**Tracked fire-fighting robot with arm**

**Who needs it and why**
- Industrial and municipal fire brigades must scout a fire, clear dangerous objects and attack the fire before people may enter.
- The product is a radio-controlled robot on tracks with a working arm, fed with water from a support van.

**Arm work**
- Hold 30 kg at 1.0 m ahead of the machine, and reach 1.7 m above the floor.
- Reach to either side without driving; lighter loads are acceptable there.
- Grip objects up to 180 mm wide, and turn hand valves with 25 Nm.

**Fire work**
- Throw a jet of 1 l/s, and shield itself from heat with water.
- Advance 12 m from the water point, round corners.

**Driving**
- 0.9 m/s on the level; climb 30° stairs; turn on the spot.
- 24 V on board; 4 hours at a mean 250 W.
- Control and video over 1 km in line of sight.

**Limits**
- Pass an 800 mm doorway.
- Packed length 1.8 m at most; mass 350 kg at most.

**Must fit**
- Van pump: 80 bar, 1 l/s. Water entry: G1/2.
- Arm tools: ISO 9409-1-50-4-M6.

**Environment and safety**
- Spray, soot, wash-down, and short spells near open fire.
- A bystander can stop it from the front or the rear, without relying on software.
- If power fails, the arm keeps its load. When power returns, it knows its position.

**Volume and cost**
- 10 a year. A premium product: reliability comes before price.

**Making**
- A special-vehicle builder with its own cutting, machining, welding and assembly. Suppliers nearby offer casting, forging, moulding in rubber and plastics, gear cutting, coating and electronics.

---

**Three loads that size the machine**

The first load is 30 kg at full reach. The second is a 30° stair: at 300 kg, the slope alone asks 300 × 9.81 × sin 30° = 1,470 N of the tracks. The third is the jet. A 4 mm orifice at 40 bar gives 89 m/s, and with a flow coefficient of 0.9 that is 1.0 l/s. Its reaction, about 89 N, is well below the payload's 294 N, so the payload governs the arm.

**A track that changes its length**

A 30° stair with 290 mm treads has its nosings 335 mm apart. Resting on three of them at all times takes about 1,005 mm of track. But a long track resists turning. At a side friction of 0.8, a turn on the spot with 1,011 mm on the ground asks 976 N a track. With 668 mm it asks 645 N.

A fixed long track would therefore exceed the 938 N that each drive gives continuously, and turn only on its short-time peak. A fixed short one can rest on a single nosing. I put the rear idler on a lever that swings up by 60°, which gives both lengths. A self-locking 6 kN electric cylinder moves each lever. Its shortest arm is 52 mm, so it gives at least 300 Nm over the whole swing.

A spring in the lever's strut, preloaded to about 2,450 N, takes up the change in track length. Four rockers with three wheels each spread the weight over uneven ground.

**Track drives in a narrow hull**

Each 1,100 W motor drives through 20:1 and a 22/60 spur pair. That gives 2.05 Nm × 54.5 × 0.9 = 100 Nm, or 938 N at the cord's 106.6 mm radius. The pair of tracks has about 400 N left on the stair for rolling losses.

The motors are 264 mm long and the hull is 360 mm wide inside, so they cannot lie end to end. One sits ahead of the sprocket axis and one behind, and they pass each other.

**Bringing the water along**

Dragging the hose is simplest. Yet 12 m of filled hose weighs about 6 kg, and three right-angled corners can multiply its 30 N of drag tenfold. That would use most of the stair reserve. A reel on the tail lays the hose down instead, and the hose then lies still.

The hose is 19 m long. A distance switch watches the drum and halts the tracks about 3 m before the end. The drum's radius of 128.5 mm respects the hose's least bend of 90 mm. An anchor bar between the flanges takes the hose's pull, so the water pipe inside the drum does not.

A valve block on the turret feeds the jet on the forearm and a five-jet mist head. The mist's valve is normally open, because a normally shut one would end the shield when the battery dies. It draws about 14 W while the mist is off, which is part of the mean 250 W. With the key off, the mist runs as soon as the van pumps. The relief valve opens at 85 bar, below the 100 bar rating of swivel and valves. When the jet shuts, the surge reaches an estimated 91 bar there and 95 bar in the swivel, so it has to be measured before release.

**Arm torques, joint by joint**

A turret, shoulder, elbow, wrist pitch and wrist roll let the gripper work ahead and to both sides. The grip lies 1.53 m from the shoulder.

- **Shoulder.** The payload asks 294 N × 1.53 m = 450 Nm, and the arm itself an estimated 270 Nm. The drive gives 135 × 87/17 × 0.95 = 656 Nm, which is too little for 720. Two gas springs add 2 × 700 N × 0.117 m = 164 Nm with the arm level ahead, and close the gap. The tooth force is 650 Nm / 0.109 m = 6.0 kN, but the gearhead's bearings carry 3.2 kN. The pinion therefore gets an outer bearing in its guard.
- **Elbow.** It needs an estimated 360 Nm and has 4.4 × 0.97 × 120 × 0.75 = 384 Nm. That is only 7 % more, so the forearm's weight must be worked out before the motor is ordered. A round strain wave gear of 135 mm would stand above the 120 mm arm, so it is ordered with flats 114 mm apart. This leaves only 2.7 mm of case over each flat. The case's stiffness there is still to be calculated, and the gear's torque with flats to be asked of its maker.
- **Wrist.** It needs about 99 Nm and has 120 Nm from a hollow strain wave unit, which also passes the hand's cable.
- **Roll.** 11 × 3 × 0.95 = 31 Nm.
- **Turret.** It has 150 Nm through a worm gearmotor and a 5:1 ring gear. With full load at full reach, that holds on a cross slope of about 12°.

The upper arm is a 120 mm box of 6061-T6 with 8 mm walls. If the wall beside the shoulder gear took all 720 Nm alone, its section through the shaft and screw holes would see about 53 MPa. Notches at the holes can treble this to 160 MPa, against a yield of 240 MPa.

**A grip that stays parallel**

An M14 screw moves a nut that swings two parallelograms. The jaws open to 200 mm and press with about 840 N or more each at peak. At a friction of 0.3 they hold 2 × 840 × 0.3 = 504 N, against 294 N of payload. That is 1.7 times the load, and gripping gear is usually asked for twice. The pads need a face with which the jaws hold 2 × 294 = 588 N in a pull test, wet and sooty. At 840 N a jaw, that takes a friction of 0.35. The screw locks itself.

**Lead batteries as ballast**

Two 12 V, 65 Ah batteries store 1,560 Wh, and the sortie uses 1,000 Wh. Lithium would save roughly 30 kg, but that weight is useful 0.5 m behind the front road wheels. About those wheels, payload and arm tip with an estimated 680 Nm. Batteries and full reel alone return about 500 Nm, or 420 Nm with 16 m of hose laid, and hull and tracks add the rest. A test at full reach, with a quarter more than the payload and the hose laid, must prove the margin.

**Making ten a year**

Casting patterns would serve ten pieces a year, so the gear cases are milled from solid in two halves that open at the gears. The hull is laser-cut and bent 5052 sheet, welded. The turret's seat and the drive holes are machined afterwards, because welding would move them.

Wheels are turned from 6061 and dished for weight. Gears are turned and hobbed from 42CrMo4. Rockers are 15 mm S355 plate with a welded boss, reamed after welding. Reel flanges are 3 mm mild steel. Only the track needs a mould: chloroprene rubber is vulcanised round forty turns of aramid cord.

Motors, strain wave gears, slewing ring, bearings, valves, cameras and radio are bought.

**Wires and hoses across moving joints**

A slip ring carries the arm's circuits, so no bundle twists under the turret. The water hose does cross it in a loop, and a stop therefore limits the turret just beyond ±160°. Round plugs part the harness at column, elbow and mid-forearm.

Two stop buttons lie in series, one on the front hull lid and one at the tail end of the reel's cradle. On the rear lid, the second would lie ahead of the reel, about 0.7 m in from the tail. Its lead has an M12 plug, which doesn't fit the rear camera's M8 socket, and with the plug out the robot can't drive. Either button opens the contactor, sets the brakes and shuts the jet without software. The mist stays on.

**Assembly and service**

The welded hull gets its drives, wheels and tracks first, then the turret, reel and batteries. The arm follows from shoulder to hand, with the elbow, wrist and hand built on the bench. The gas springs, lids and water hoses come last. The whole reel comes off from outside, once its four M10 screws, the deck hose and the plugs of the rear camera and stop button are undone. The batteries and boards lie under one lid, the track motors under another.

**Check against the brief**

- 30 kg at 1.0 m ahead: reach met by calculation, at 1.18 m, and torques too, except that the elbow's margin isn't shown yet; the pads' twofold hold is missed so far, and the balance is to be tested. The front rockers will settle onto their buffers.
- Height 1.7 m: met, 2.0 m. Work to both sides: met, ±160°; the side load is still to be rated by test.
- Grip 180 mm: met, 200 mm. Valve torque 25 Nm: met at the roll drive, 31 Nm; the jaws' hold on a handwheel is to be tested.
- Jet 1 l/s: to be tested. It leaves 40 bar for losses in hoses and valves. Missed with the mist on, which takes at least 5 × 1 l/min = 0.08 l/s of the pump's 1 l/s; the buyer must say whether the van can give more.
- Heat shield: to be tested; rubber tracks and hoses are the exposed parts.
- Advance 12 m: met, about 16 m of hose.
- Speed 0.9 m/s: met, 1.04 m/s. Full torque is available only up to about 0.6 m/s, because the supply current is limited.
- Stairs: pull met; grip and balance to be tested. Turn on the spot: met with the levers raised.
- 24 V, 4 hours at 250 W: met with new, warm batteries, which at this rate give about 80 % of nominal capacity, or 1,250 Wh. For old or cold ones it isn't shown; discharge curves must settle their size.
- Radio 1 km: to be tested; the bought unit is rated 2 km.
- Doorway 800 mm: met, 700 mm. Packed length 1.8 m: met, about 1.6 m with the arm folded.
- Mass 350 kg: met on the estimate of 300 kg.
- G1/2 entry: met, by a crimped end for 100 bar on the hose. The reel's hub has this thread too, but alone it would leave the van nothing to couple to. Tool flange: met, once the jaw screw is taken out with the gripper. Pump at 80 bar: accepted, but the relief valve opens only 5 bar higher and may weep. It needs a closing pressure above 80 bar, not confirmed so far.
- Spray and wash-down: to be tested; the hull's lids, drive shafts and cable entries are sealed.
- Stop from both ends: met, by the buttons on the front lid and at the tail. Load kept without power: not shown. Brakes and self-locking screws are there, but the brakes' torques must still be specified, to hold 720 − 164 = 556 Nm at the shoulder, 360 Nm at the elbow and 99 Nm at the wrist. Position known: met, by absolute sensors.
- Cost: not costed. Reliability: open until the lives of gears, bearings and slip ring are calculated.

One compromise remains: the jet's angle on the forearm is set by hand before a sortie.

The model below still has plain pads; the pull test has to find their face. Pads and balance can be settled on the first machine, before delivery.

design.py (build123d, millimetres) builds the pieces and their assembly, and ends with product, the parts list, where each made piece names the folder of its shop programs. Its other words: bodies: what moves as one, the first standing still; joins: how the copies of a body hold; joints: a tree, each at 0 in the pose drawn; stops: copies that meet at the end of a range; loops: pins that close a linkage; couples: gears, screws, belts and cables; springs: their two ends; cables: drawn only; order: each copy with the way it comes from, and how far; show: about six seconds of the product at work; yearly: how many are made in a year; spec: the ratings, loads, sizes and flows of such a product; drives: what moves each axis; tools: tool points with their payload; harnesses: wires and cables with their ends, holds and runs, cut to length; tolerances: datums, sizes and fits that matter, by piece. Part 1 of 6:

FILE: design.py
"""Tracked fire-fighting robot with a five-axis arm, a mist head and a hose reel. The front is -x, the left side -y."""

import contextlib
import functools
import math
from collections import defaultdict
from types import SimpleNamespace as Sizes

from build123d import *


X, Y, Z = Vector(1, 0, 0), Vector(0, 1, 0), Vector(0, 0, 1)
CUT = Mode.SUBTRACT


def polar(radius, angle, about=(0, 0)):
    return about[0] + radius * math.cos(math.radians(angle)), about[1] + radius * math.sin(math.radians(angle))


def bolt_circle(d, count, first=0, about=(0, 0)):
    return [polar(d / 2, first + 360 * k / count, about) for k in range(count)]


def grid(xs, ys):
    return [(x, y) for x in xs for y in ys]


def shifted(points, by):
    return [(p[0] + by[0], p[1] + by[1], *p[2:]) for p in points]


def swung(points, angle):
    return [(*polar(p[1], angle + 90, polar(p[0], angle)), *p[2:]) for p in points]


def mirrored(points):
    return list(points) + [(p[0], -p[1], *p[2:]) for p in reversed(points)]


def heading(a, b):
    return math.degrees(math.atan2(b[1] - a[1], b[0] - a[0]))


# ---------------------------------------------------------------- sizes
# Hull. Places on its side are (x, z).
HULL_Y, SIDE_T, BELLY_T, BELLY_BEND = 190, 10, 6, 10
INNER_Y = HULL_Y - SIDE_T
NOSE_X, STEP_X, TAIL_X, CHIN = -562, -6, 436, 62
BELLY_Z, DECK_Z, BULWARK_Z, RIM_Z = 108, 250, 285, 350
FLOOR_Z = BELLY_Z + BELLY_T
DECK_T, RIM_T, WALL_T, LID_T, GASKET_T, WELD_LAND = 12, 10, 6, 4, 2, 4
SQUEEZED = 0.8 * GASKET_T
HATCH_X, HATCH = -447, (170, 310)  # over the track motors
BAY_X, BAY = 217, (402, 336)
LID_LAP = 20
HATCH_SCREWS = grid((-94, 94), (-164, -82, 0, 82, 164)) + grid((0,), (-164, 164))
BAY_SCREWS = grid((-175, -105, -35, 35, 105, 175), (-175, 175)) + grid((-208, 208), (-140, -47, 47, 140))

# Running gear
TRACK_Y, TRACK_W, TRACK_T, TRACK_LUGS = 305, 90, 10, 58
GROUSER_H, LUG_H, LUG_W, TRACK_PLAY = 15, 20, 26, 0.12
CORD_W, CORD_T = 80, 2
LARGE_D, SMALL_D, WHEEL_W = 160, 100, 70
LARGE_GROOVE, SMALL_GROOVE = LUG_W + 1, LUG_W + 4  # the large wheels guide the lugs into the sprocket, the small ones leave them free
TREAD_Z = GROUSER_H + TRACK_T
SPROCKET, TOP_ROLLER, IDLER = (-452, 195), (212, 302), (720, TREAD_Z + LARGE_D / 2)
SPROCKET_TEETH, SPROCKET_W, SPROCKET_R = 13, 28, 101.6  # the lugs' pitch on the cord line
TOOTH_BEVEL = 6
CARRIER_Y = 240  # the face that the stub axles screw into
AXLE_REACH, AXLE_THREAD = TRACK_Y - CARRIER_Y, 28
ROCKER_X, ROCKER_Z, ROCKER_T = (-194, 280), 92, 15
ROCKER_LARGE = (97, TREAD_Z + LARGE_D / 2 - ROCKER_Z)
ROCKER_SMALL = grid((-72, -182), (TREAD_Z + SMALL_D / 2 - ROCKER_Z,))
HANGER_W, HANGER_T, HANGER_BOLTS = 68, 66, [(-18, 78), (18, 78), (0, 44)]
BUFFER_H, BUFFER_AT = 12, 76
BOSS_D, BOSS_L = 32, 40  # the rocker's hub
HOUSING_BOLTS, HOUSING_GRIP = bolt_circle(136, 6, 30), 31  # clear of the seams of floor and deck, and 22 mm or more from the side's edges
DRIVE_BEARINGS = (30, 62.75)  # from the hull's side
HOUSING_DOWELS = bolt_circle(194, 2, 10)
CAP_SCREWS = bolt_circle(120, 3)
TRACK_GEARS = Sizes(module=1.5, pinion=22, wheel=60)

# Track lever. Stations on the strut count from the idler.
LEVER_PIVOT, LEVER_PIN, ANCHOR = (143, 170), (154, 257), (-294, 228)
LEVER_Y, LEVER_T, LEVER_SWING = 230, 20, 60
TRUNNION_BOLTS = bolt_circle(64, 4, 45)
STRUT_SLOPE = 17.5
STRUT_MOUTH, SOCKET_MOUTH, BARREL_D = 150, 368, 58
BARREL_MOUTH, CUFF_END, BARREL_END, TONGUE_END, SOCKET_END = 157, 240, 420, 453, 510
ROD_D, ROD_TAIL_D = 32, 25
TAIL_ROOT, ROD_PIN, ROD_STEP, ROD_END, SPRING_SEAT, STRUT_TRAVEL = 154, 196, 204, 425, (188, 208), (-22, 6)
BARREL_BORE, CUFF_SEAT, STRUT_BUSH_D, STRUT_BUSH_L, TAIL_BUSH_L, GREASE_POINT = 47, 55.5, 49, 24, 20, 228
ANCHOR_BOLTS, ANCHOR_SPIGOT = grid((-33, 33), (-10,)), 18
ACTUATOR_L = math.dist(ANCHOR, LEVER_PIN)
ACTUATOR_GLAND = (-312, 160)

# Turret. Places on its plate count from its axis.
TURRET_X, RING_H, RING_STEP, PLATE_T, PLATE_Y = -195, 25, 4, 15, 112
RING_Z = DECK_Z - 1  # the ring's seat is skimmed and bored, and the slew motor's holes are drilled from it, after the hull is welded
PLATE_Z = RING_Z + RING_H + RING_STEP
COLUMN_Z, COLUMN_Y = PLATE_Z + PLATE_T, 51
SEAT_D, SEAT_BOLTS, RACE_BOLTS = 200, bolt_circle(240, 12, 15), bolt_circle(158, 12)
COLUMN_SCREWS, POST_SCREWS, POST_T = grid((-79, 82), (-22, 22)), (-47, 0, 62), 12
POST_DOWELS = (-59, 82)  # they take the gas spring's 213 Nm, with 1.9 kN each at most
SLEW_DOG, SLEW_STOP_H, SLEW_STOP_SCREWS = (-95, -103), 25, [polar(148, a) for a in (-7, 7)]
SLEW_STOP_ANGLE = heading(SLEW_DOG, (0, 0))
SLEW_GEARS = Sizes(module=2, pinion=18, wheel=90)
SLEW_GEAR_Z, SLEW_FEET = 212, grid((-32, 32), (-32, 32))
COLUMN_SOCKET_Z, COLUMN_GLAND_Z = COLUMN_Z + 21, COLUMN_Z + 12
GUARD_H, GUARD_BEARING, GUARD_SCREWS, GUARD_DOWELS = 51, 38, grid((0,), (-52, 52)), [(35, 0), (0, -35)]
SLIP_SCREWS, SLIP_PILOT, SLIP_WELL, SLIP_FLOAT, TORQUE_PIN = bolt_circle(88, 3), 50, 10, 4, (TURRET_X + 48, 0)
SHOULDER_GEARS = Sizes(module=2.5, pinion=17, wheel=87)
HAND_GEARS = Sizes(module=1, pinion=20, wheel=60)
for pair in (TRACK_GEARS, SLEW_GEARS, SHOULDER_GEARS, HAND_GEARS):
    pair.centres = pair.module * (pair.pinion + pair.wheel) / 2
SHOULDER, PINION_ANGLE = (-225, 465), -61.5
SHOULDER_CONES = 22.25  # from the middle to each bearing
DRUM, DRUM_D = polar(SHOULDER_GEARS.centres, PINION_ANGLE, SHOULDER), 95
DRUM_SCREWS, DRUM_GLAND = bolt_circle(106, 4, 45), 40  # the gland lies inboard of the left post, which slides on over the drum
SPRING_FOOT, SPRING_Y = (-150, 590), 99
FINGER_SCREWS = grid((-152, -128), (SHOULDER[1],))

# Arm. On a link x runs toward the gripper, y to its upper side and z to the robot's right.
UPPER_L, FORE_L = 620, 600
UPPER_RISE, ELBOW_BEND, WRIST_BEND = 55, 22, 90
ELBOW_FOLD = 145  # from straight: the forearm folds against the upper arm for travel
UPPER_BOX, UPPER_WALL, UPPER_ENDS = 120, 8, (-50, 672)
FORE_H, FORE_W, FORE_WALL, FORE_ENDS = 90, 80, 4, (92, 540)
RIBS, RIB_T, SCREW_ROWS = (135, 185, 342), 15, (-20, 20)
CASE_BOLTS, CASE_PAD = grid((-128, -92), (-18, 18)), (-84, -26)  # from the elbow; the corner of the pad that they screw into
SPRING_HEAD = (-72, 66)  # from the elbow
HUB_SCREWS, SECTOR_SCREWS, SECTOR_T = bolt_circle(60, 4, 45), bolt_circle(74, 6, 30), 25
SECTOR_DOWEL = (37, 0)
ARM_LID_X, ARM_LID_SCREWS = 310, grid((-130, -44, 44, 130), (-43, 43))
UNDER_LID_X, UNDER_LID_SCREWS, ARM_LID_T = 288, grid((-113, 0, 113), (-43, 43)), 2
CLEAT_X, CLEAT_T, CLEAT_LEAD, CLEAT_SCREWS = 55, 5, -12, grid((0,), (-25, 25))
PAD_X, PAD_Z, PAD_SCREWS = 345, -38, (-16, 16)
SENSOR_SCREWS, SENSOR_LID_SCREWS = grid((0,), (-16, 16)), grid((-32, 32), (-36, 36))
FOOT_GLAND_X, SENSOR_GLAND_X, ELBOW_GLAND_X, FORE_GLAND, FORE_LID_X = 105, 105, 410, (134, 8), 335
FORE_LID, FORE_WINDOW, FORE_LID_SCREWS = (116, 72, 8), (90, 56, 11), grid((-50, 50), (-28, 28))
FORK_T, FORK_END, PLUG_END = 10, 170, 176
FORK_BOLTS, FORK_DOWELS = [(104, 12), (117, 33), (156, 32), (152, -19)], [(101, 33), (163, -33)]
WRIST_BOLTS = grid((-98, -72), (-31, 31))  # x from the wrist axis, y from the forearm's middle line
RAIL_X, LUG_T, LUG_SCREWS, NOZZLE_AT = (175, 345), 8, (-28, -12), (344, -63)
NOZZLE_D, NOZZLE_L, TIP_SEAT = 28, 40, (12, 0, 16)
NOZZLE_DIP = 20  # the jet passes 40 mm under the wrist's case, and 25 mm or more beside the unrolled gripper at every pitch
PRONG_X, LUG_X = 216, 312
RAIL_MIDDLE = (262, -14)
RAIL_SCREWS = grid((PRONG_X, LUG_X), LUG_SCREWS)

# Gearmotors: (diameter, length) of gearhead, motor, brake and encoder; box is the width of a bevel gearhead
TRACK_MOTOR = Sizes(body=((80, 70), (78, 130), (72, 42), (56, 22)), pilot=50, screw=6, circle=68, shaft=16, reach=39, key=20)
SHOULDER_MOTOR = Sizes(body=((80, 96), (76, 58), (68, 28), (50, 10)), pilot=50, screw=6, circle=68, shaft=20, reach=44, key=28)
ELBOW_MOTOR = Sizes(box=56, body=((50, 88), (46, 26)), pilot=25, screw=5, circle=44, shaft=14, reach=20, key=12, socket="M12 power 4")
WRIST_MOTOR = Sizes(box=40, body=((40, 90), (36, 24), (32, 18)), pilot=16, screw=4, circle=30, shaft=8, reach=14, key=8, socket="Micro-Fit 2x4")
ROLL_MOTOR = Sizes(body=((32, 40), (30, 34), (28, 14)), pilot=17, screw=3, circle=26, shaft=8, reach=21, key=14, socket="Micro-Fit 2x4")
JAW_MOTOR = Sizes(body=((42, 38), (40, 40), (32, 10)), pilot=22, screw=4, circle=34, shaft=8, reach=19, key=10, socket="Micro-Fit 2x4")

# Interference of bearing seats: m6 and N7 for roller bearings, k5 and M6 for ball bearings
TIGHT, SNUG = 0.02, 0.01

# Elbow and wrist: a bevel gearmotor in the link turns a strain wave gear through a spur pair. Places count from the joint's axis;
# split is the height at which case and cover meet, and mesh that of the spur gears
FORK_Z, WRIST_DROP, CASE_Z, MOTOR_PLATE_T, GEAR_T = FORE_W / 2, 38, 39, 6, 6
ELBOW = Sizes(module=1, pinion=100, wheel=100, ratio=-120, rise=0, nose=69, belly=-54.5, tail=-158, split=21, mesh=29, motor=ELBOW_MOTOR)
WRIST = Sizes(module=1, pinion=56, wheel=106, ratio=121, rise=WRIST_DROP, nose=FORE_L - FORE_ENDS[1], tail=-110, split=14, mesh=15.5, motor=WRIST_MOTOR)
for drive in (ELBOW, WRIST):
    drive.centres = drive.module * (drive.pinion + drive.wheel) / 2
    drive.toward = 180 - math.degrees(math.asin(drive.rise / drive.centres))
    drive.motor_at, drive.bay = polar(drive.centres, drive.toward), drive.motor.box / 2 + 1
    drive.plate_screws = grid((drive.tail - drive.motor_at[0] + 7, -3), (-drive.bay - 5, drive.bay + 5))
# Size 40 cup set: the heights of the cup's foot, of the circular spline and of the wave generator's hub
CUP = Sizes(d=135, flats=114, inside=102, bore=32, foot=-26, spline=(8, 25), hub=(0, 27), ring=6.5, bolts=bolt_circle(50, 8, 22.5),
            screws=[p for p in bolt_circle(120, 16, 11.25) if abs(p[1]) < 55])
ELBOW_SCREWS, ELBOW_TAIL_SCREWS = [p for p in CUP.screws if p[0] > -55], grid((ELBOW.tail + 7,), (-45.5, 45.5))
ELBOW_PAD, ELBOW_BEARING, INPUT_BEARINGS, SENSOR_GAP = -60, 2 - FORK_Z, (-30, 36), 1
# Size 25 hollow-shaft unit: the heights of its output face, its fixed flange and its input shaft's end
UNIT = Sizes(d=110, output_d=85, shaft=38, hollow=29, face=-41, flange=(-20, 2), end=14.5, screws=bolt_circle(102, 12, 15), output=bolt_circle(77, 16, 11.25), input=bolt_circle(33.5, 3))
WRIST_TOP, WRIST_SEAL, TUBE_END, WIRE_TUBE = 26, 31, 33, (22, 26)
WRIST_SCREWS, WRIST_TAIL_SCREWS = [(20, -58), (47, 47), (-20, -58), (-30, 70)], grid((-85,), (WRIST_DROP - 35.5, WRIST_DROP + 35.5))
OUTPUT_SCREWS = [p for p in UNIT.output if not 0 < p[0] < 25]

# Hand and gripper: x runs from the wrist axis to the jaws' tips.
HAND_Z = -95
HAND_X, HAND_Y, HAND_SIDES = (-26, 46), (-38, 64), (-38, 44)
HAND_PLATE_T, HAND_TAIL = 10, -148
HAND_PLATE_SCREWS, HAND_PLATE_DOWELS = [(-29, -23), (-28, 26), (32, -25), (33, 31)], [(-19, 35), (54, 24)]
GEAR_FLOOR, ROLL_JOURNALS, JOURNAL_L, COLLAR_T = -10, (15, 8), 7, 1  # the roll pinion's two bushes
HAND_BOLTS, HAND_DOWELS, HUB_T = grid((10, 26), (-31, 31)), grid((-12,), (-26, 26)), 10
HOOD_SCREWS, HOOD_FOOT, HOOD_CROWN, HOOD_WALL = [(-32, -32), (22, -32), (58, 38), (-32, 38)], 29, 12, 3
HAND_CAMERA, CAMERA_STEP, CAMERA_NOOK = (54, -35), (37, 4), -22  # it lies in a nook of the housing, and looks along the gripper's cheek
HOOD_COVER, HOOD_COVER_SCREWS = (40, 26, 3), grid((-15, 15), (0,))
TOOL_X, TOOL_SCREWS = 56, bolt_circle(50, 4, 45)  # ISO 9409-1-50-4-M6
ROLL_GEAR_SCREWS, ROLL_GEAR_DOWELS, ROLL_GEAR_Z, SPINDLE_END = bolt_circle(29, 4), bolt_circle(29, 2, 45), -24, -14
PALM_L, PALM_Z, JAW_Z, LINK_T, CHEEK_T, LINK_PLAY = 20, 25, 16, 8, 3, 0.4
OUTER_PIVOT, INNER_PIVOT, LINK_L, LINK_SHUT, LINK_OPEN = (117, 76), (167, 36), 109, -10.5, 47
NUT_PIN, SCREW_SEAL, SHIM_T = (89, 24), TOOL_X + PALM_L / 2, 0.5
CRANK_ANGLE = heading(OUTER_PIVOT, NUT_PIN)
NUT_TRAVEL = OUTER_PIVOT[0] - NUT_PIN[0] + (OUTER_PIVOT[1] - NUT_PIN[1]) * math.tan(math.radians(CRANK_ANGLE + 90 + LINK_OPEN - LINK_SHUT))
PALM_SCREWS = grid((TOOL_X + PALM_L / 2,), (-29, 29))
PAD_ENDS, PAD_T, JAW_GAP = (292, 378), 4, 0.6
PAD_L, PAD_W = 32, 76

# Water: reel, valve block and mist head
REEL, REEL_D, REEL_Y, FLANGE_T = (686, 342), 400, 107, 3
DRUM_BORE, DRUM_T, TIE_D, HOSE_D = 254, 1.5, 14, 20
TIE_RODS, STUB_SCREWS, BUSH_SCREWS = bolt_circle(DRUM_BORE - TIE_D - 0.4, 6, 5), bolt_circle(96, 4, 45), bolt_circle(64, 3, 100)
NECK_D, NECK_WALL, NECK_SOCKET = 16, 2, 12  # the hose's gooseneck in the drum
NECK_ANGLE, NECK_ENDS, NECK_BEND, NECK_SWEEP, NECK_TAIL = 100, (42, 111), 40, 140, 32
HOSE_ANCHOR, FERRULE, NECK_ROOM = (50, 62), (71, 103), 44  # along the gooseneck's tail, and the width that the joint takes on the drum
CLAMP_H, CLAMP_SUNK, CLAMP_BOLTS = 33, 8, grid((0,), (-13, 13))  # DIN 3015-1, group 2
PACKING_T, NECK_CLAMP = 10, polar(74, NECK_ANGLE)
NECK_Z = REEL_Y - PACKING_T - CLAMP_H / 2
DECK_CLAMPS, ARM_CLAMP = {"deck rear": (170, -145), "deck front": (-100, -145)}, (10, 12)  # on the lids
CRANK_R, CRANK_T, CRANK_FLATS = 140, 8, 24  # on the right side, with 25 mm for the fingers all round
LOCK_R, LOCK_ANGLE = 184, -52
CRADLE_Y, CRADLE_T, CRADLE_BEND = 120, 5, 6
CRADLE_FOOT, CRADLE_BOLTS = (150, 296), grid((-155, 155), (175, 270))  # bolts at (y, z)
CRADLE_BARS = [(803, 158), (912, 455), (926, 402)]
VALVE_AT, VALVE_T = (-120, 515), 50  # the foot of the riser's centre line
VALVES, WATER_PORTS, VALVE_SCREWS = (24, 64), (-27, 3), [(-30, 44), (4, 44)]
RELIEF_PORT, GAUGE_PORT = (-42, 30), (-19, 134)
MIST_Z, MIST_T, MIST_EDGE = 150, 15, [(7, 36), (19, 28), (50, -20), (48, -23)]  # half of the arrowhead, from its feed
MIST_SCREWS = grid((-13, 13), (-3,))
G12, G14 = dict(m=20.955, pitch=1.814), dict(m=13.157, pitch=1.337)  # pipe threads G1/2 and G1/4, ISO 228

# Electrics, at (x, y)
BATTERY, BATTERY_Y = (350, 166, 174), 83.5
PAD_H, PAD_SQUEEZE = 6, 2
TRAY_Z, TRAY_T = FLOOR_Z + BATTERY[2] + PAD_H - PAD_SQUEEZE, 4
TRAY_TOP = TRAY_Z + TRAY_T
TRAY_POSTS = grid((BAY_X - 191, BAY_X + 191), (-85, 85))
SPACER_H, BOARD_T = 6, 1.6
DRIVE_BOARD, CONTROL_BOARD = (150, 104), (120, 84)
DRIVE_BOARDS, CONTROL_AT = [(170, -110), (326, -110)], (338, 44)
FUSE_AT, CONTACTOR_AT, FUSE_BLOCK_AT, RADIO_AT = (112, 52), (150, 132), (200, 50), (290, 132)
AMPLIFIERS = [(-292, -112), (-292, 112)]
FEET = {"Main fuse": grid((0,), (-38, 38)), "Contactor": grid((-32, 32), (0,)), "Fuse block": grid((-48, 48), (0,)), "Radio": grid((-48, 48), (0,)),
        "Track amplifier": grid((-25, 25), (-40, 40))}
STUDS = {"Main fuse": grid((0,), (-20, 20)), "Contactor": grid((0,), (-14, 14)), "Fuse block": [(-32, -18), (0, 18), (28, 18)]}
CASE_H = {"Main fuse": 14, "Contactor": 32, "Fuse block": 14, "Radio": 18, "Track amplifier": 28}
SOCKET_SIZES = {"XT90": (22, 11, 2), "XT60": (16, 8.7, 2), "XT30": (10.7, 5.7, 6), "M8 4": (9, None, 7), "M12 power 4": (16, None, 9), "Micro-Fit 2x1": (7.4, 4.4, 6), "Micro-Fit 2x2": (7.4, 7.4, 6),
                "Micro-Fit 2x3": (10.4, 7.4, 6), "Micro-Fit 2x4": (13.4, 7.4, 6), "Micro-Fit 2x5": (16.4, 7.4, 6), "Deutsch 2": (11.5, 16.5, 14), "SMA": (8.5, 8.5, 4)}
SEALED_SOCKETS = ("M8 4", "M12 power 4", "Deutsch 2")
SOCKETS = {  # kind, middle of the mouth, way out, row
    "Fuse block": {**{name: ("XT90" if x < 0 else "XT60", (x, -12, 14), Z, Y) for name, x in (("left", -15), ("right", -3), ("board 1", 9), ("board 2", 21))},
                   "logic": ("Micro-Fit 2x1", (33, -12, 14), Z, Y), "charge": ("XT30", (-30, 8, 14), Z, Y)},
    "Mist valve": {"coil": ("Deutsch 2", (25, 0, 22), Z, X)}, "Stop socket": {"plug": ("M12 power 4", (0, 0, 12), Z, X)},
    "Valve": {"coil": ("Deutsch 2", (25, 0, 22), Z, X)}, "Driving camera": {"plug": ("M8 4", (11, 0, 13), X, Z)}, "Camera socket": {"plug": ("M8 4", (0, 0, 10), Z, X)},
    "Radio": {"data": ("Micro-Fit 2x3", (22, 0, 18), Z, X), "aerial": ("SMA", (41, 16, 11), X, Y)},
    "Track amplifier": {"power": ("XT90", (10, 20, 28), Z, Y), "can": ("Micro-Fit 2x2", (10, -20, 28), Z, Y),
                        "feedback": ("Micro-Fit 2x5", (-33, 22, 16), -X, Y)}}
PHASE_TERMINALS = (-33, -6, 16)
TRAY_TIES = {f"t{k}": (x, -44) for k, x in enumerate((97, 160, 240, 315), 1)}
FLOOR_TIES = {"f1": (-30, 95, 0), "f2": (-125, 95, 0), "right": (-215, 112, 0), "cross": (-250, 0, 90), "left": (-215, -112, 0), "nose": (-445, -165, 0)}  # and the way that each faces
DRIVE_COLUMNS = (-53, -19, 19, 53)
CAN = ["CANH", "CANL", "GND", "RUN"]  # RUN is 24 V while both stop buttons are out and the controller holds its relay
DRIVE_PLUGS = {"J1": ["GND", "+24V"], "J6": CAN, "J7": CAN,
               **{f"J{k + 1}": [f"MOTOR{k}A", "+24V_BRAKE", f"BRAKE{k}", f"MOTOR{k}B", f"+5V_SENSOR{k}", f"ANGLE{k}", "GND", "GND"] for k in range(1, 5)}}
CONTROL_PLUGS = {"J1": ["VBAT", "GND"], "J2": ["+24V", "LINK", "RUN", "GND"], "J3": CAN, "J4": ["+24V", "GND", "TX", "RX", "VIDEO", "GND"],
                 "J5": ["+24V_CAMERA", "GND", "VIDEO0", "GND"], "J6": ["+24V_CAMERA", "GND", "VALVE1", "VALVE2", "VIDEO1", "VIDEO2", "GND", "GND", "+24V_JET", "+24V_MIST"],
                 "J7": ["LINK", "STOP"], "J8": ["+24V_CAMERA", "GND", "HOSE"]}
AERIAL_AT, CAMERA_SOCKET_AT, HOSE_SENSOR_AT, ISOLATOR_AT = (-160, 322), (138, 322), (-20, 316), (132, 305)  # (y, z) in the end walls
STOP_SOCKET_AT = (165, 322)  # in the tail
HATCH_STOP = (-58, -130)  # the front stop button, on the lid
REAR_CAMERA_AT, CAMERA_FOOT, CAMERA_FOOT_SCREWS = (786, 172), (30, 40, 12), grid((0,), (-14, 14))  # (x, z) on the right cradle
REAR_STOP_AT, STOP_FOOT, STOP_FOOT_SCREWS = (906, 420), (45, 50, 12), grid((0,), (-19, 19))  # likewise
CRADLE_TIES = {"cradle rear": (690, 163, 0), "cradle front": (520, 205, -35), "cradle low": (824, 248, 75), "cradle tail": (862, 362, 78)}
SHELL_D, SOCKET_HOLE, SOCKET_SCREWS = 30, 25, bolt_circle(39, 4, 45)  # the arm's round sockets
CHARGE_AT, VENT_AT = (92, 332), (-110, 330)
GAS_NIPPLE = (-35, 160)  # (y, z) on a battery's end
GAS_VENTS = shifted(grid((-BATTERY_Y, BATTERY_Y), (FLOOR_Z,)), GAS_NIPPLE)

# Standards
COARSE = {3: 0.5, 4: 0.7, 5: 0.8, 6: 1, 8: 1.25, 10: 1.5, 12: 1.75, 14: 2, 16: 2}
CLEAR = {3: 3.4, 4: 4.5, 5: 5.5, 6: 6.6, 8: 9, 10: 11}
CLOSE = {5: 5.1, 6: 6.1, 8: 8.1}  # where screws carry a joint's torque in shear
KEYS = {8: (3, 3, 1.8), 14: (5, 5, 3), 16: (5, 5, 3), 20: (6, 6, 3.5), 30: (8, 7, 4)}  # DIN 6885: width, height, depth in the shaft; 8 mm gearmotor shafts have the next size
IN_THE_WET = ("6204", "6810", "6814", "6907", "6908")
BEARINGS = {  # bore, outside, width, kind, grams
    "6000": (10, 26, 8, None, 19), "6204": (20, 47, 14, None, 106), "6810": (50, 65, 7, "stainless sealed ball", 52), "6814": (70, 90, 10, "stainless sealed ball", 135),
    "6907": (35, 55, 10, "stainless sealed ball", 75), "6908": (40, 62, 12, "stainless sealed ball", 110),
    "30206": (30, 62, 17.25, "tapered roller", 230), "30208": (40, 80, 19.75, "tapered roller", 420)}

SHEET_AL, AL, HARD_AL = "aluminium 5052-H32", "aluminium 6061-T6", "aluminium 7075-T6"
STEEL, ALLOY, STAINLESS, BRONZE = "structural steel S355", "alloy steel 42CrMo4", "stainless steel 304", "phosphor bronze"
TEMPERED = "stainless steel 420"  # bought quenched and tempered, 1.4021 QT800, yield 600 MPa
RED, GREY, PALE, BRIGHT, INOX, BLACKENED = "#d5222d paint", "#9aa1a5 paint", "#e4e6e4 paint", "aluminium", "stainless steel", "blackened steel"


# ---------------------------------------------------------------- the parts list and common features
PIECES, MAKERS, FEATURES, drawing = {}, {}, {}, []


def listed(name, make, entry):
    """Enters a piece in the parts list. Its holes, threads, teeth and turned outline are noted as it is built."""

    @functools.cache
    def build():
        drawing.append(Sizes(holes=[], threads=[], broached=[], profile=None, teeth=None, body=None))
        solid = make()
        FEATURES[name] = drawing.pop()
        if FEATURES[name].threads:
            entry["threads"] = FEATURES[name].threads
        return solid

    build.piece = name
    PIECES[name], MAKERS[name] = entry, build
    return build


def title(make):
    return make.__name__.removeprefix("make_").replace("_", " ").capitalize()


def made(material, finish, **words):
    return lambda make: listed(title(make), make, dict(folder=make.__name__.removeprefix("make_"), material=material, finish=finish, **words))


def bought(what, grams, finish, **words):
    return lambda make: listed(title(make), make, dict(bought=what, grams=grams, finish=finish, **words))


def outline(corners):
    """A face through corners (x, y) or (x, y, radius)."""
    with BuildSketch(mode=Mode.PRIVATE) as sketch:
        with BuildLine():
            Polyline(*[c[:2] for c in corners], close=True)
        make_face()
        for x, y, radius in (c for c in corners if len(c) == 3 and c[2]):
            fillet(sketch.vertices().sort_by_distance((x, y, 0))[0], radius)
    return sketch.face()


def panel(length, width, radius=0, at=(0, 0)):
    return outline([(at[0] + i * length / 2, at[1] + j * width / 2, radius) for i, j in ((-1, -1), (1, -1), (1, 1), (-1, 1))])


def span(xs, ys, radius=0):
    return panel(xs[1] - xs[0], ys[1] - ys[0], radius, (sum(xs) / 2, sum(ys) / 2))


def disc(d, at=(0, 0)):
    return Face(Wire.make_circle(d / 2, Plane((*at, 0))))


def hexagon(flats):
    return outline(bolt_circle(flats / math.cos(math.radians(30)), 6))


def band(circles):
    """The arcs and straights of a band pulled anticlockwise round circles (x, y, radius)."""
    pairs = list(zip(circles, circles[1:] + circles[:1]))
    normals = [heading(a, b) - math.degrees(math.acos((a[2] - b[2]) / math.dist(a[:2], b[:2]))) for a, b in pairs]
    edges = []
    for k, (a, b) in enumerate(pairs):
        wrap = (normals[k] - normals[k - 1]) % 360
        edges.append(Edge.make_three_point_arc(*[polar(a[2], normals[k] - wrap * f, a) for f in (1, 0.5, 0)]))
        edges.append(Edge.make_line(polar(a[2], normals[k], a), polar(b[2], normals[k], b)))
    return edges


def wrapped(*circles):
    return Face(Wire(band(list(circles))))


def layer(faces, start, end, mode=Mode.ADD, plane=Plane.XY):
    """Extrudes sketch faces between two heights over a plane."""
    faces = faces if isinstance(faces, list) else [faces]
    extrude([plane.offset(start) * f for f in faces], end - start, dir=plane.z_dir, mode=mode)


def turned(corners):
    """Revolves an outline of (diameter, z) or (diameter, z, chamfer) about Z."""
    spots, points = [Vector(c[0] / 2, c[1]) for c in corners], []
    for k, (corner, spot) in enumerate(zip(corners, spots)):
        points += [spot + (spots[n % len(spots)] - spot).normalized() * corner[2] for n in (k - 1, k + 1)] if len(corner) == 3 else [spot]
    drawing[-1].profile = [(p.X, p.Y) for p in points]
    revolve(Plane.XZ * outline(drawing[-1].profile), Axis.Z)


def sleeve(bore, outside, start, end, edge=0.3):
    turned([(bore, start, edge), (outside, start, edge), (outside, end, edge), (bore, end, edge)])


def on(z, points):
    return [(p[0], p[1], z) for p in points]


def keep_body():
    """Notes the piece as it is before its holes, teeth and keyways."""
    drawing[-1].body = drawing[-1].body or solid()


def holes(kind, points, along, steps, **sizes):
    keep_body()
    cutter = Solid.revolve(Plane.XZ * outline([(0, 0), *[(d / 2, z) for d, z in steps]]), 360, Axis.Z)
    add([Plane(Vector(p), z_dir=along) * cutter for p in points], mode=CUT)
    drawing[-1].holes += [dict(kind=kind, at=tuple(Vector(p)), along=tuple(along), **sizes) for p in points]


def drill_point(d, depth, blind):
    return [(d, depth), (0, depth + 0.3 * d * blind)]


def drill(points, d, depth, along=-Z, blind=False):
    holes("drill", points, along, [(d, 0), *drill_point(d, depth, blind)], d=d, depth=depth, blind=blind)


def ream(points, d, depth, along=-Z, blind=False):
    holes("ream", points, along, [(d, 0), *drill_point(d, depth, blind)], d=d, depth=depth, blind=blind)


def counterbore(points, d, depth, along=-Z):
    holes("counterbore", points, along, [(d, 0), *drill_point(d, depth, False)], d=d, depth=depth, blind=True)


def seat(points, d, depth, along=-Z, blind=True, lead_in=0.5):
    """A bored seat."""
    mouth = [(d + 2 * lead_in, 0), (d, lead_in)] if lead_in else [(d, 0)]
    holes("seat", points, along, [*mouth, *drill_point(d, depth, False)], d=d, depth=depth, blind=blind, lead_in=lead_in)


def taper(points, d, mouth, depth, along=-Z):
    """The long lead-in of a bore that an O-ring enters."""
    holes("taper", points, along, [(mouth, 0), *drill_point(d, depth, False)], d=d, depth=depth, blind=True, mouth=mouth)


def countersink(points, m, depth, along=-Z):
    """A through hole for an ISO 10642 screw."""
    d, head = CLEAR[m], 2.24 * m
    holes("drill", points, along, [(head, 0), (d, (head - d) / 2), *drill_point(d, depth, False)], d=d, depth=depth, blind=False, sink=head)


def tap(points, m, depth, along=-Z, blind=True, pitch=None, spare=2.5):
    pitch = pitch or COARSE[m]
    core = round(m - pitch, 1) if m - pitch <= 13 else round((m - pitch) * 4) / 4
    drilled = depth + spare * pitch * blind
    holes("tap", points, along, [(m, 0), (m, depth), *([(core, depth), *drill_point(core, drilled, True)] if blind else [(0, depth)])],
          d=core, depth=drilled, blind=blind, m=m, pitch=pitch, thread=depth)
    drawing[-1].threads += [{"male": False, "d": m, "pitch": pitch, "from": tuple(Vector(p)), "to": tuple(Vector(p) + along * depth)} for p in points]


def thread(start, end, m, pitch=None):
    """An outside thread on the Z axis."""
    drawing[-1].threads.append({"male": True, "d": m, "pitch": pitch or COARSE[m], "from": (0, 0, start), "to": (0, 0, end)})


def socket_holes(plane, depth, blind=False):
    """The hole and the four threads under a round socket's flange."""
    spots = lambda points: [tuple(plane.from_local_coords(p)) for p in points]
    drill(spots([(0, 0)]), SOCKET_HOLE, depth, -plane.z_dir, blind)
    tap(spots(SOCKET_SCREWS), 3, 7 if blind else depth, -plane.z_dir, blind)


def keyway(d, start, end):
    keep_body()
    width, height, sunk = KEYS[d]
    top = d / 2 - sunk + height + 0.3
    layer(span((0, top), (-width / 2, width / 2)), start, end, CUT)
    drawing[-1].broached.append({"from": start, "to": end, "section": {"type": "keyway", "w": width, "to": top}})


def gear_teeth(module, teeth, start, end):
    """Cuts 20 degree involute teeth into the blank. A tooth stands on +X."""
    keep_body()
    pitch_r, backlash, pressure = module * teeth / 2, 0.06 * module, math.radians(20)
    base, root, tip = pitch_r * math.cos(pressure), pitch_r - 1.25 * module, pitch_r + 1.2 * module
    thickness = math.pi * module / 2 - backlash
    involute = lambda a: math.tan(a) - a
    half = lambda r: math.degrees(thickness / (2 * pitch_r) + involute(pressure) - involute(math.acos(min(base / r, 1))))
    radii = [root + (tip - root) * k / 6 for k in range(7)]
    lower, upper = [Vector(polar(r, half(r))) for r in radii], [Vector(polar(r, 360 / teeth - half(r))) for r in radii]
    gap = Face(Wire([Edge.make_spline(lower), Edge.make_line(lower[-1], upper[-1]), Edge.make_spline(upper), Edge.make_line(upper[0], lower[0])]))
    cutter = Solid.extrude(gap, Z * (end - start))
    add([Pos(0, 0, start) * Rot(0, 0, 360 * k / teeth) * cutter for k in range(teeth)], mode=CUT)
    drawing[-1].teeth = {"module": module, "teeth": teeth, "from": start, "to": end, "backlash": backlash}


def across(x, y, z, turn=0):
    """A place whose x and y lie in the side view, and whose z points to the robot's left."""
    return Pos(x, y, z) * Rot(90, 0, 0) * Rot(0, 0, turn)


FLIP = Rot(180, 0, 0)


def outward(side, at, y, turn=0):
    """A place y from the middle on the left (-1) or right (1) side, whose z points outward."""
    place = across(at[0], side * y, at[1], turn)
    return place * FLIP if side > 0 else place


def facing(at, way, x_dir=None):
    return Plane(Vector(at), x_dir=x_dir, z_dir=way).location


def up(z):
    return Pos(0, 0, z)


# ---------------------------------------------------------------- hull
def hull_side(side):
    """Drawn in the side view. The left track motor lies behind the sprocket, the right one ahead of it. Its holes are made after the hull is welded."""
    motor = (SPROCKET[0] - side * TRACK_GEARS.centres, SPROCKET[1])
    outer, inward = (SIDE_T, -Z) if side < 0 else (0, Z)
    nose, keel, tail = NOSE_X - WELD_LAND, BELLY_Z - WELD_LAND, TAIL_X + WELD_LAND
    with BuildPart() as part:
        layer(outline([(nose, keel + CHIN, 14), (nose + CHIN, keel, 14), (tail, keel, 16), (tail, RIM_Z), (STEP_X - WELD_LAND, RIM_Z),
                       (STEP_X - 50, BULWARK_Z, 20), (nose, BULWARK_Z, 55)]), 0, SIDE_T)
        seat(on(outer, [motor]), TRACK_MOTOR.pilot, SIDE_T, inward, blind=False)
        countersink(on(outer, bolt_circle(TRACK_MOTOR.circle, 4, 45, motor)), 6, SIDE_T, inward)
        tap(on(outer, shifted(HOUSING_BOLTS, SPROCKET)), 8, SIDE_T, inward, blind=False)
        ream(on(outer, shifted([(x, -side * y) for x, y in HOUSING_DOWELS], SPROCKET)), 6, SIDE_T, inward)
        ream(on(outer, [LEVER_PIVOT]), 25, SIDE_T, inward)
        drill(on(outer, shifted(TRUNNION_BOLTS, LEVER_PIVOT)), CLEAR[8], SIDE_T, inward)
        ream(on(outer, [ANCHOR]), ANCHOR_SPIGOT, SIDE_T, inward)
        drill(on(outer, shifted(ANCHOR_BOLTS, ANCHOR) + [p for x in ROCKER_X for p in shifted(HANGER_BOLTS, (x, ROCKER_Z))]), CLEAR[10], SIDE_T, inward)
        tap(on(outer, [ACTUATOR_GLAND]), 12, SIDE_T, inward, blind=False, pitch=1.5)
    return part.part


@made(SHEET_AL, RED)
def make_left_hull_side():
    return hull_side(-1)


@made(SHEET_AL, RED)
def make_right_hull_side():
    return hull_side(1)


def belly_line(inset):
    """The belly's corners in the side view, inset from its outer face."""
    radius, cut = BELLY_BEND + BELLY_T - inset, inset * math.tan(math.radians(22.5))
    return [(NOSE_X + inset, DECK_Z - DECK_T), (NOSE_X + inset, BELLY_Z + CHIN + cut, radius), (NOSE_X + CHIN + cut, BELLY_Z + inset, radius),
            (TAIL_X - inset, BELLY_Z + inset, radius), (TAIL_X - inset, RIM_Z)]


@made(SHEET_AL, RED)
def make_belly():
    with BuildPart() as part:
        layer(outline(belly_line(0) + belly_line(BELLY_T)[::-1]), -INNER_Y, INNER_Y, plane=Plane.XZ)
        countersink(on(BELLY_Z, shifted(SLEW_FEET, (TURRET_X + SLEW_GEARS.centres, 0)) + TRAY_POSTS), 6, BELLY_T, Z)
        countersink(on(BELLY_Z, [TORQUE_PIN] + [p for at in AMPLIFIERS for p in shifted(FEET["Track amplifier"], at)]), 5, BELLY_T, Z)
        drill([(TAIL_X, *p) for p in CRADLE_BOLTS], CLEAR[10], BELLY_T, -X)
        drill([(TAIL_X, *AERIAL_AT)], 12.5, BELLY_T, -X)
        tap([(TAIL_X, *CAMERA_SOCKET_AT), (TAIL_X, *HOSE_SENSOR_AT)], 12, BELLY_T, -X, blind=False, pitch=1)
        tap([(TAIL_X, *STOP_SOCKET_AT)], 16, BELLY_T, -X, blind=False, pitch=1.5)
    return part.part


@made(SHEET_AL, RED)
def make_deck():
    face = DECK_T + RING_Z - DECK_Z
    with BuildPart() as part:
        layer(span((NOSE_X, STEP_X + WALL_T), (-INNER_Y, INNER_Y)), 0, DECK_T)
        layer(panel(*HATCH, 15, (HATCH_X, 0)), 0, DECK_T, CUT)
        layer(disc(266, (TURRET_X, 0)), face, DECK_T, CUT)
        seat([(TURRET_X, 0, face)], SEAT_D, face, blind=False)
        tap(on(face, shifted(SEAT_BOLTS, (TURRET_X, 0))), 8, face, blind=False)
        tap(on(DECK_T, shifted(HATCH_SCREWS, (HATCH_X, 0))), 6, DECK_T, blind=False)
        tap(on(DECK_T, shifted(swung(SLEW_STOP_SCREWS, SLEW_STOP_ANGLE), (TURRET_X, 0))), 8, DECK_T, blind=False)
    return part.part


@made(SHEET_AL, RED)
def make_step_wall():
    with BuildPart() as part:
        layer(span((-INNER_Y, INNER_Y), (DECK_Z, RIM_Z)), 0, WALL_T)
        tap(on(WALL_T, [ISOLATOR_AT, CHARGE_AT]), 22, WALL_T, blind=False, pitch=1.5)
        tap(on(WALL_T, [VENT_AT, *GAS_VENTS]), 12, WALL_T, blind=False, pitch=1.5)
    return part.part


@made(SHEET_AL, RED)
def make_bay_rim():
    with BuildPart() as part:
        layer(panel(TAIL_X + WELD_LAND - STEP_X, 2 * HULL_Y, 3), 0, RIM_T)
        layer(panel(*BAY, 6), 0, RIM_T, CUT)
        tap(on(RIM_T, BAY_SCREWS), 6, RIM_T, blind=False)
    return part.part


@made(AL, BRIGHT)
def make_module_boss():
    """A blind nut, welded inside the tail: the reel comes off from outside, and the hull stays tight"""
    with BuildPart() as part:
        layer(disc(22), 0, 26)
        tap([(0, 0, 0)], 10, 17, Z)
    return part.part


def lid(opening, screws, buttons=()):
    with BuildPart() as part:
        layer(panel(opening[0] + 2 * LID_LAP, opening[1] + 2 * LID_LAP, 12), 0, LID_T)
        layer([*[disc(22.5, p) for p in buttons], *[disc(CLEAR[6], p) for p in screws]], 0, LID_T, CUT)
    return part.part


def gasket(opening, screws):
    with BuildPart() as part:
        layer(panel(opening[0] + 2 * LID_LAP, opening[1] + 2 * LID_LAP, 12), 0, GASKET_T)
        layer([panel(*opening, 8), *[disc(CLEAR[6], p) for p in screws]], 0, GASKET_T, CUT)
    return part.part


@made(SHEET_AL, RED)
def make_bay_lid():
    return lid(BAY, BAY_SCREWS + [p for at in DECK_CLAMPS.values() for p in shifted(CLAMP_BOLTS, at)])


@made(SHEET_AL, RED)
def make_hatch_lid():
    return lid(HATCH, HATCH_SCREWS, [HATCH_STOP])


@made("silicone", "black rubber")
def make_bay_gasket():
    return gasket(BAY, BAY_SCREWS)


@made("silicone", "black rubber")
def make_hatch_gasket():
    return gasket(HATCH, HATCH_SCREWS)


@made(SHEET_AL, BRIGHT)
def make_battery_chock():
    """Lies on the floor under a tray post, just clear of the hull's side, and takes one corner of a battery"""
    end, width, (x, y) = BATTERY[0] / 2 + 1, BATTERY_Y + BATTERY[1] / 2 + 1, TRAY_POSTS[3]
    with BuildPart() as part:
        layer(span((end - 25, end + 25), (y - 15, INNER_Y - 7), 4), 0, WALL_T)
        layer([span((0, end), (0, width)), disc(CLEAR[6], (x - BAY_X, y))], 0, WALL_T, CUT)
    return part.part


def tie_bar(d, length, m):
    with BuildPart() as part:
        layer(disc(d), 0, length)
        tap([(0, 0, length)], m, 2.5 * m)
        tap([(0, 0, 0)], m, 2.5 * m, Z)
    return part.part


@made(AL, BRIGHT)
def make_tray_post():
    return tie_bar(14, TRAY_Z - FLOOR_Z - WALL_T, 6)


@made("foam", "black rubber")
def make_battery_pad():
    """Squeezed by a third, it takes up the batteries' tolerance in height"""
    with BuildPart() as part:
        layer(panel(40, 320, 4), 0, PAD_H)
    return part.part


def board_holes(size):
    return grid((5 - size[0] / 2, 0, size[0] / 2 - 5), (5 - size[1] / 2, size[1] / 2 - 5))


@made(SHEET_AL, BRIGHT)
def make_tray():
    """Carries the electrics and clamps the batteries"""
    boards = [p for at in DRIVE_BOARDS for p in shifted(board_holes(DRIVE_BOARD), at)] + shifted(board_holes(CONTROL_BOARD), CONTROL_AT)
    units = zip(("Main fuse", "Contactor", "Fuse block", "Radio"), (FUSE_AT, CONTACTOR_AT, FUSE_BLOCK_AT, RADIO_AT))
    with BuildPart() as part:
        layer(panel(BAY[0] - 2, BAY[1] - 4, 8, (BAY_X, 0)), 0, TRAY_T)
        layer([span((0, 86), ys, 6) for ys in ((-180, -108), (-60, 60), (108, 180))], 0, TRAY_T, CUT)  # battery terminals and the cable way
        layer([disc(CLEAR[6], p) for p in TRAY_POSTS], 0, TRAY_T, CUT)
        tap(on(TRAY_T, boards), 3, TRAY_T, blind=False)
        tap(on(TRAY_T, [p for name, at in units for p in shifted(FEET[name], at)]), 4, TRAY_T, blind=False)
    return part.part


def bare_board(size):
    with BuildPart() as part:
        layer(panel(*size), 0, BOARD_T)
        layer([disc(3.2, p) for p in board_holes(size)], 0, BOARD_T, CUT)
    return part.part


@made("FR4", "green plastic")
def make_drive_board():
    return bare_board(DRIVE_BOARD)


@made("FR4", "green plastic")
def make_control_board():
    return bare_board(CONTROL_BOARD)


# ---------------------------------------------------------------- tracks and their drives
def track_line(out):
    """The circles that the track wraps, out from its inner face."""
    front = (ROCKER_X[0] - ROCKER_LARGE[0], ROCKER_Z + ROCKER_LARGE[1])
    return [(*SPROCKET, SPROCKET_R + out), (*front, LARGE_D / 2 + out), (*IDLER, LARGE_D / 2 + out), (*TOP_ROLLER, SMALL_D / 2 + out)]


def track_stations(first=0):
    """A place for each lug on the cord line, with y pointing inward. The first is where the track meets the sprocket."""
    edges = band(track_line(TRACK_T / 2))
    length = sum(e.length for e in edges)
    pitch, run, places = length / TRACK_LUGS, first * length / TRACK_LUGS, []
    for edge in edges:
        while run < edge.length - 0.01:
            places.append(facing(edge @ (run / edge.length), Z, edge % (run / edge.length)))
            run += pitch
        run -= edge.length
    return places


def cord_layer(mode=Mode.ADD):
    layer(wrapped(*track_line((TRACK_T + CORD_T) / 2)) - wrapped(*track_line((TRACK_T - CORD_T) / 2)), -CORD_W / 2, CORD_W / 2, mode)


@bought("dipped aramid belt cord 2 mm, 2.5 kN, 120 m from the spool", 480, "#b9a04a fabric", flexible=True)
def make_track_cord():
    """Forty turns side by side, wound to the track's pitch length: full pull stretches them by 0.04 %. Drawn as one band"""
    with BuildPart() as part:
        cord_layer()
    return part.part


@made("rubber CR", "#4d463c rubber")
def make_track():
    """Vulcanised round its cord. The noses of the mould, on which the cord is wound, leave a groove between the lugs"""
    half = TRACK_T / 2
    grouser = outline([(-11, 0), (-7, -half - GROUSER_H), (7, -half - GROUSER_H), (11, 0)])
    lug = outline([(10, 0), (6, half + LUG_H), (-6, half + LUG_H), (-10, 0)])
    with BuildPart() as part:
        layer(wrapped(*track_line(TRACK_T)), -TRACK_W / 2, TRACK_W / 2)
        layer(wrapped(*track_line(TRACK_PLAY)), -TRACK_W / 2, TRACK_W / 2, CUT)
        layer([place * grouser for place in track_stations()], -TRACK_W / 2, TRACK_W / 2)
        layer([place * lug for place in track_stations()], -LUG_W / 2, LUG_W / 2)
        layer([place * span((-1, 1), (CORD_T / 2 - 0.05, TRACK_T)) for place in track_stations(0.5)], -TRACK_W / 2, TRACK_W / 2, CUT)
        cord_layer(CUT)
    return part.part


def wheel(d, groove_width, hole, circle, count):
    """Two rims with a groove for the lugs. Its bearings go in behind a circlip from the inner side, which is dished for weight"""
    side, groove, waist, bore = WHEEL_W / 2, groove_width / 2, d - 2 * LUG_H - 3, 47 - SNUG
    with BuildPart() as part:
        turned([(52, 14 - side, 0.5), (d - 18, 14 - side, 1), (d - 18, -side, 0.5), (d, -side, 2), (d, -groove), (waist, -groove), (waist, groove), (d, groove),
                (d, side - 4, 1.5), (d - 12, side - 4), (d - 18, side), (39, side, 1), (39, 14), (bore, 14), (bore, -14), (49.5, -14), (49.5, -16), (bore, -16), (bore, -20, 0.5), (52, -20)])
        drill(on(side, bolt_circle(circle, count)), hole, WHEEL_W)
    return part.part


@made(AL, BRIGHT)
def make_large_wheel():
    return wheel(LARGE_D, LARGE_GROOVE, 25, 84, 5)


@made(AL, BRIGHT)
def make_small_wheel():
    return wheel(SMALL_D, SMALL_GROOVE, 11, 69, 8)


@made(TEMPERED, INOX)
def make_stub_axle():
    shoulder, end = AXLE_REACH - 14, AXLE_REACH + 13.5
    with BuildPart() as part:
        turned([(0, -AXLE_THREAD), (16, -AXLE_THREAD, 1.5), (16, -4), (13, -4), (13, 0), (28, 0), (28, shoulder, 0.5), (20 + SNUG, shoulder), (20 + SNUG, end, 0.8), (0, end)])
        thread(-4, -AXLE_THREAD, 16, 1.5)
        layer([panel(10, 30, at=(x, 0)) for x in (-17, 17)], 6, 20, CUT)  # spanner flats
        tap([(0, 0, end)], 8, 18)
    return part.part


@made(AL, BRIGHT)
def make_hub_cap():
    with BuildPart() as part:
        turned([(0, 0), (27, 0), (27, 3), (37, 3), (37, 23, 2), (0, 23)])
        countersink([(0, 0, 23)], 8, 23)
    return part.part


@made(STEEL, PALE)
def make_rocker():
    """Carries a large wheel and two small ones. Its horns bear on the hanger's buffers."""
    horn, (large_x, large_y), (end_x, small_y) = HANGER_W / 2 + BUFFER_H, ROCKER_LARGE, ROCKER_SMALL[1]
    with BuildPart() as part:
        layer(outline([(end_x - 24, small_y - 22, 20), (-62, small_y - 22, 30), (-36, -24, 30), (large_x + 24, -24, 30), (large_x + 24, large_y + 26, 22), (horn + 30, large_y + 30, 12),
                       (horn + 16, 88, 6), (horn, 88, 4), (horn, 26, 14), (-horn, 26, 14), (-horn, 88, 4), (-horn - 16, 88, 6), (-horn - 36, small_y + 26, 16),
                       (end_x - 24, small_y + 24, 20)]), 0, ROCKER_T)
        layer(disc(BOSS_D + 0.3), 0, ROCKER_T, CUT)
        tap(on(ROCKER_T, [ROCKER_LARGE, *ROCKER_SMALL]), 16, ROCKER_T, blind=False, pitch=1.5)
    return part.part


@made(STEEL, PALE)
def make_rocker_boss():
    """Its two bushes take the wheels' overhang. It is reamed after welding"""
    with BuildPart() as part:
        turned([(0, 0), (BOSS_D, 0, 0.5), (BOSS_D, BOSS_L, 0.5), (0, BOSS_L)])
        ream([(0, 0, BOSS_L)], 20, BOSS_L)
    return part.part

@made(AL, GREY)
def make_hanger():
    half, slot = HANGER_W / 2, CARRIER_Y - HULL_Y - ROCKER_T / 2
    with BuildPart() as part:
        layer(outline([(-19, -19, 12), (19, -19, 12), (19, 36, 20), (half, 60, 10), (half, 96, 8), (-half, 96, 8), (-half, 60, 10), (-19, 36, 20)]), 0, HANGER_T)
        layer(span((-half, half), (-20, 30)), slot + ROCKER_T / 2 - BOSS_L - 0.3, slot + ROCKER_T / 2 + 0.3, CUT)
        ream([(0, 0, 0)], 16, HANGER_T, Z)
        tap(on(0, HANGER_BOLTS), 10, 22, Z)
        for way in (X, -X):
            tap([way * half + (0, BUFFER_AT, slot)], 6, 12, -way)
    return part.part


DRIVE_GAP = (DRIVE_BEARINGS[0] + BEARINGS["30206"][2], DRIVE_BEARINGS[1])


@made(AL, BRIGHT)
def make_drive_housing():
    bore, (inner, outer) = 62 - TIGHT, DRIVE_GAP
    with BuildPart() as part:
        turned([(100, 0), (220, 0, 0.5), (220, 12, 1), (172, 12), (172, 40, 4), (96, 40), (84, 46), (84, 90, 1.5), (bore, 90, 0.8), (bore, outer), (55, outer), (55, inner),
                (bore, inner), (bore, 32, 0.5), (100, 32)])
        layer(wrapped((30, 0, 20), (TRACK_GEARS.centres, 0, 20)), 0, 32, CUT)  # room for the pinion
        layer([disc(50, p) for p in bolt_circle(240, 6, 30)], 0, 12, CUT)  # the flange's scallops
        drill(on(0, HOUSING_BOLTS), CLEAR[8], 40, Z)
        counterbore(on(40, HOUSING_BOLTS), 14, 40 - HOUSING_GRIP)
        ream(on(0, HOUSING_DOWELS), 6, 12, Z)
    return part.part


SHAFT_KEYS = ((19, 18), (115, 22))  # middle and length, under the gear and the sprocket


@made(ALLOY, BLACKENED)
def make_sprocket_shaft():
    """The gear slides on by hand. The end screw clamps gear, cones and spacer solid against the collar."""
    cones = DRIVE_BEARINGS[0]
    with BuildPart() as part:
        turned([(0, 8.5), (29.98, 8.5, 0.5), (29.98, cones), (30 + TIGHT, cones), (30 + TIGHT, 80), (40, 80, 1), (40, 101, 1), (30, 101), (30, 128.5, 0.5), (0, 128.5)])
        layer([wrapped((0, z - length / 2 + 4, 4), (0, z + length / 2 - 4, 4)) for z, length in SHAFT_KEYS], 11, 16, CUT, Plane.YZ)
        tap([(0, 0, 128.5)], 8, 18)
        tap([(0, 0, 8.5)], 8, 18, Z)
    return part.part


@made(ALLOY, BLACKENED)
def make_drive_spacer():
    """Sets the tapered bearings: it is faced to the measured gap between their cones, for 0 to 0.03 of end play"""
    with BuildPart() as part:
        sleeve(30.2, 39, *DRIVE_GAP)
    return part.part


@made(STAINLESS, INOX)
def make_end_washer():
    with BuildPart() as part:
        turned([(0, 0), (50, 0, 0.3), (50, 6, 1.5), (0, 6)])
        countersink([(0, 0, 6)], 8, 6)
    return part.part


def pinion(gears, shaft, width):
    """Keyed, and bonded with retaining compound, so that no press works through the gearhead."""
    with BuildPart() as part:
        sleeve(shaft + 0.03, gears.module * (gears.pinion + 2), 0, width)
        keyway(shaft, 0, width)
        gear_teeth(gears.module, gears.pinion, 0, width)
    return part.part


@made(ALLOY, BLACKENED)
def make_track_pinion():
    return pinion(TRACK_GEARS, TRACK_MOTOR.shaft, 22)


@made(ALLOY, BLACKENED)
def make_track_gear():
    outside = TRACK_GEARS.module * (TRACK_GEARS.wheel + 2)
    with BuildPart() as part:
        turned([(30, 0, 0.5), (outside, 0, 0.5), (outside, 20, 0.5), (40, 20), (40, 22), (30, 22, 0.5)])
        keyway(30, 0, 22)
        gear_teeth(TRACK_GEARS.module, TRACK_GEARS.wheel, 0, 20)
    return part.part


@made(HARD_AL, "#8f8a84 paint")
def make_sprocket():
    """Its teeth are bevelled on both sides, which leads the lugs in and clears the rims of the front wheel"""
    root = SPROCKET_R - LUG_H - 3
    notch = [(root, -10.5, 6), (SPROCKET_R + 2, -14.5), (SPROCKET_R + 2, 14.5), (root, 10.5, 6)]
    with BuildPart() as part:
        turned([(30, 0, 0.8), (2 * SPROCKET_R, 0, TOOTH_BEVEL), (2 * SPROCKET_R, SPROCKET_W, TOOTH_BEVEL), (30, SPROCKET_W, 0.8)])
        layer([outline(swung(notch, 360 * k / SPROCKET_TEETH)) for k in range(SPROCKET_TEETH)], 0, SPROCKET_W, CUT)
        drill(on(0, CAP_SCREWS), CLEAR[6], SPROCKET_W, Z)
        counterbore(on(0, CAP_SCREWS), 11, 13, Z)
        keyway(30, 0, SPROCKET_W)
    return part.part


@made(AL, BRIGHT)
def make_sprocket_cap():
    """Covers the shaft's end, and its rim keeps the lugs in the sprocket."""
    with BuildPart() as part:
        turned([(0, 25), (104, 25), (104, 0), (170, 0, 2), (170, 15, 3), (150, 15), (146, 19), (132, 19), (132, 30, 4), (0, 30)])
        tap(on(0, CAP_SCREWS), 6, 12, Z)
    return part.part


# ---------------------------------------------------------------- track levers
def from_pivot(point):
    return point[0] - LEVER_PIVOT[0], point[1] - LEVER_PIVOT[1]


def on_strut(station, aside=0):
    return polar(aside, 90 - STRUT_SLOPE, polar(-station, -STRUT_SLOPE, from_pivot(IDLER)))


@made(STEEL, "#c3c8ca paint")
def make_lever():
    with BuildPart() as part:
        layer([disc(112), wrapped((18, 14, 34), (*on_strut(SOCKET_END + 8), 26), (*from_pivot(TOP_ROLLER), 22), (*from_pivot(LEVER_PIN), 17)),
               outline([on_strut(SOCKET_END + 8, -24), on_strut(TONGUE_END, -24), on_strut(TONGUE_END, 24), on_strut(SOCKET_END + 8, 24)])], 0, LEVER_T)
        seat([(0, 0, LEVER_T)], 44, LEVER_T, blind=False)
        ream(on(LEVER_T, [from_pivot(LEVER_PIN)]), 14, LEVER_T)
        tap(on(LEVER_T, [from_pivot(TOP_ROLLER)]), 16, LEVER_T, blind=False, pitch=1.5)
    return part.part


@made(BRONZE, "bronze")
def make_lever_bush():
    with BuildPart() as part:
        turned([(30.08, -25, 0.5), (44.08, -25, 1), (44.08, LEVER_T / 2), (49, LEVER_T / 2), (49, 25, 0.5), (30.08, 25, 0.5)])  # pressed in, its bore closes to 30
    return part.part


@made(TEMPERED, INOX)
def make_trunnion():
    start, end = LEVER_Y - HULL_Y - 25.1, LEVER_Y - HULL_Y + 25.1
    with BuildPart() as part:
        turned([(0, -8), (24.97, -8, 0.8), (24.97, 0), (86, 0), (86, 13, 1), (44, 13), (44, start), (29.94, start), (29.94, end, 0.8), (0, end)])
        tap([(0, 0, end)], 8, 18)
        tap(on(13, TRUNNION_BOLTS), 8, 13, blind=False)
    return part.part


def clip_end(d, groove, width, z):
    """The end of a pin, with the groove for a DIN 6799 clip above z."""
    return [(d, z), (groove, z), (groove, z + width), (d, z + width), (d, z + width + 2.5, 0.5), (0, z + width + 2.5)]


@made(TEMPERED, INOX)
def make_anchor_stud():
    """Its spigot takes the actuator's thrust, and two bolts on either side of it the moment."""
    eye, spigot, foot = LEVER_Y - HULL_Y, ANCHOR_SPIGOT - 0.03, 16
    with BuildPart() as part:
        turned([(0, -8), (spigot, -8, 0.8), (spigot, 0), (92, 0), (92, foot, 0.5), (36, foot), (26, eye - 10.2), (13.95, eye - 10.2), *clip_end(13.95, 12, 1.35, eye + 10.2)])
        layer([panel(100, 30, at=(0, y)) for y in (-37, 37)], 0, foot, CUT)
        tap(on(0, ANCHOR_BOLTS), 10, foot, Z, blind=False)
    return part.part


@made(STAINLESS, INOX)
def make_clevis_pin():
    with BuildPart() as part:
        turned([(0, -24), (20, -24, 1), (20, -20), (13.95, -20), *clip_end(13.95, 12, 1.35, 20.2)])
    return part.part
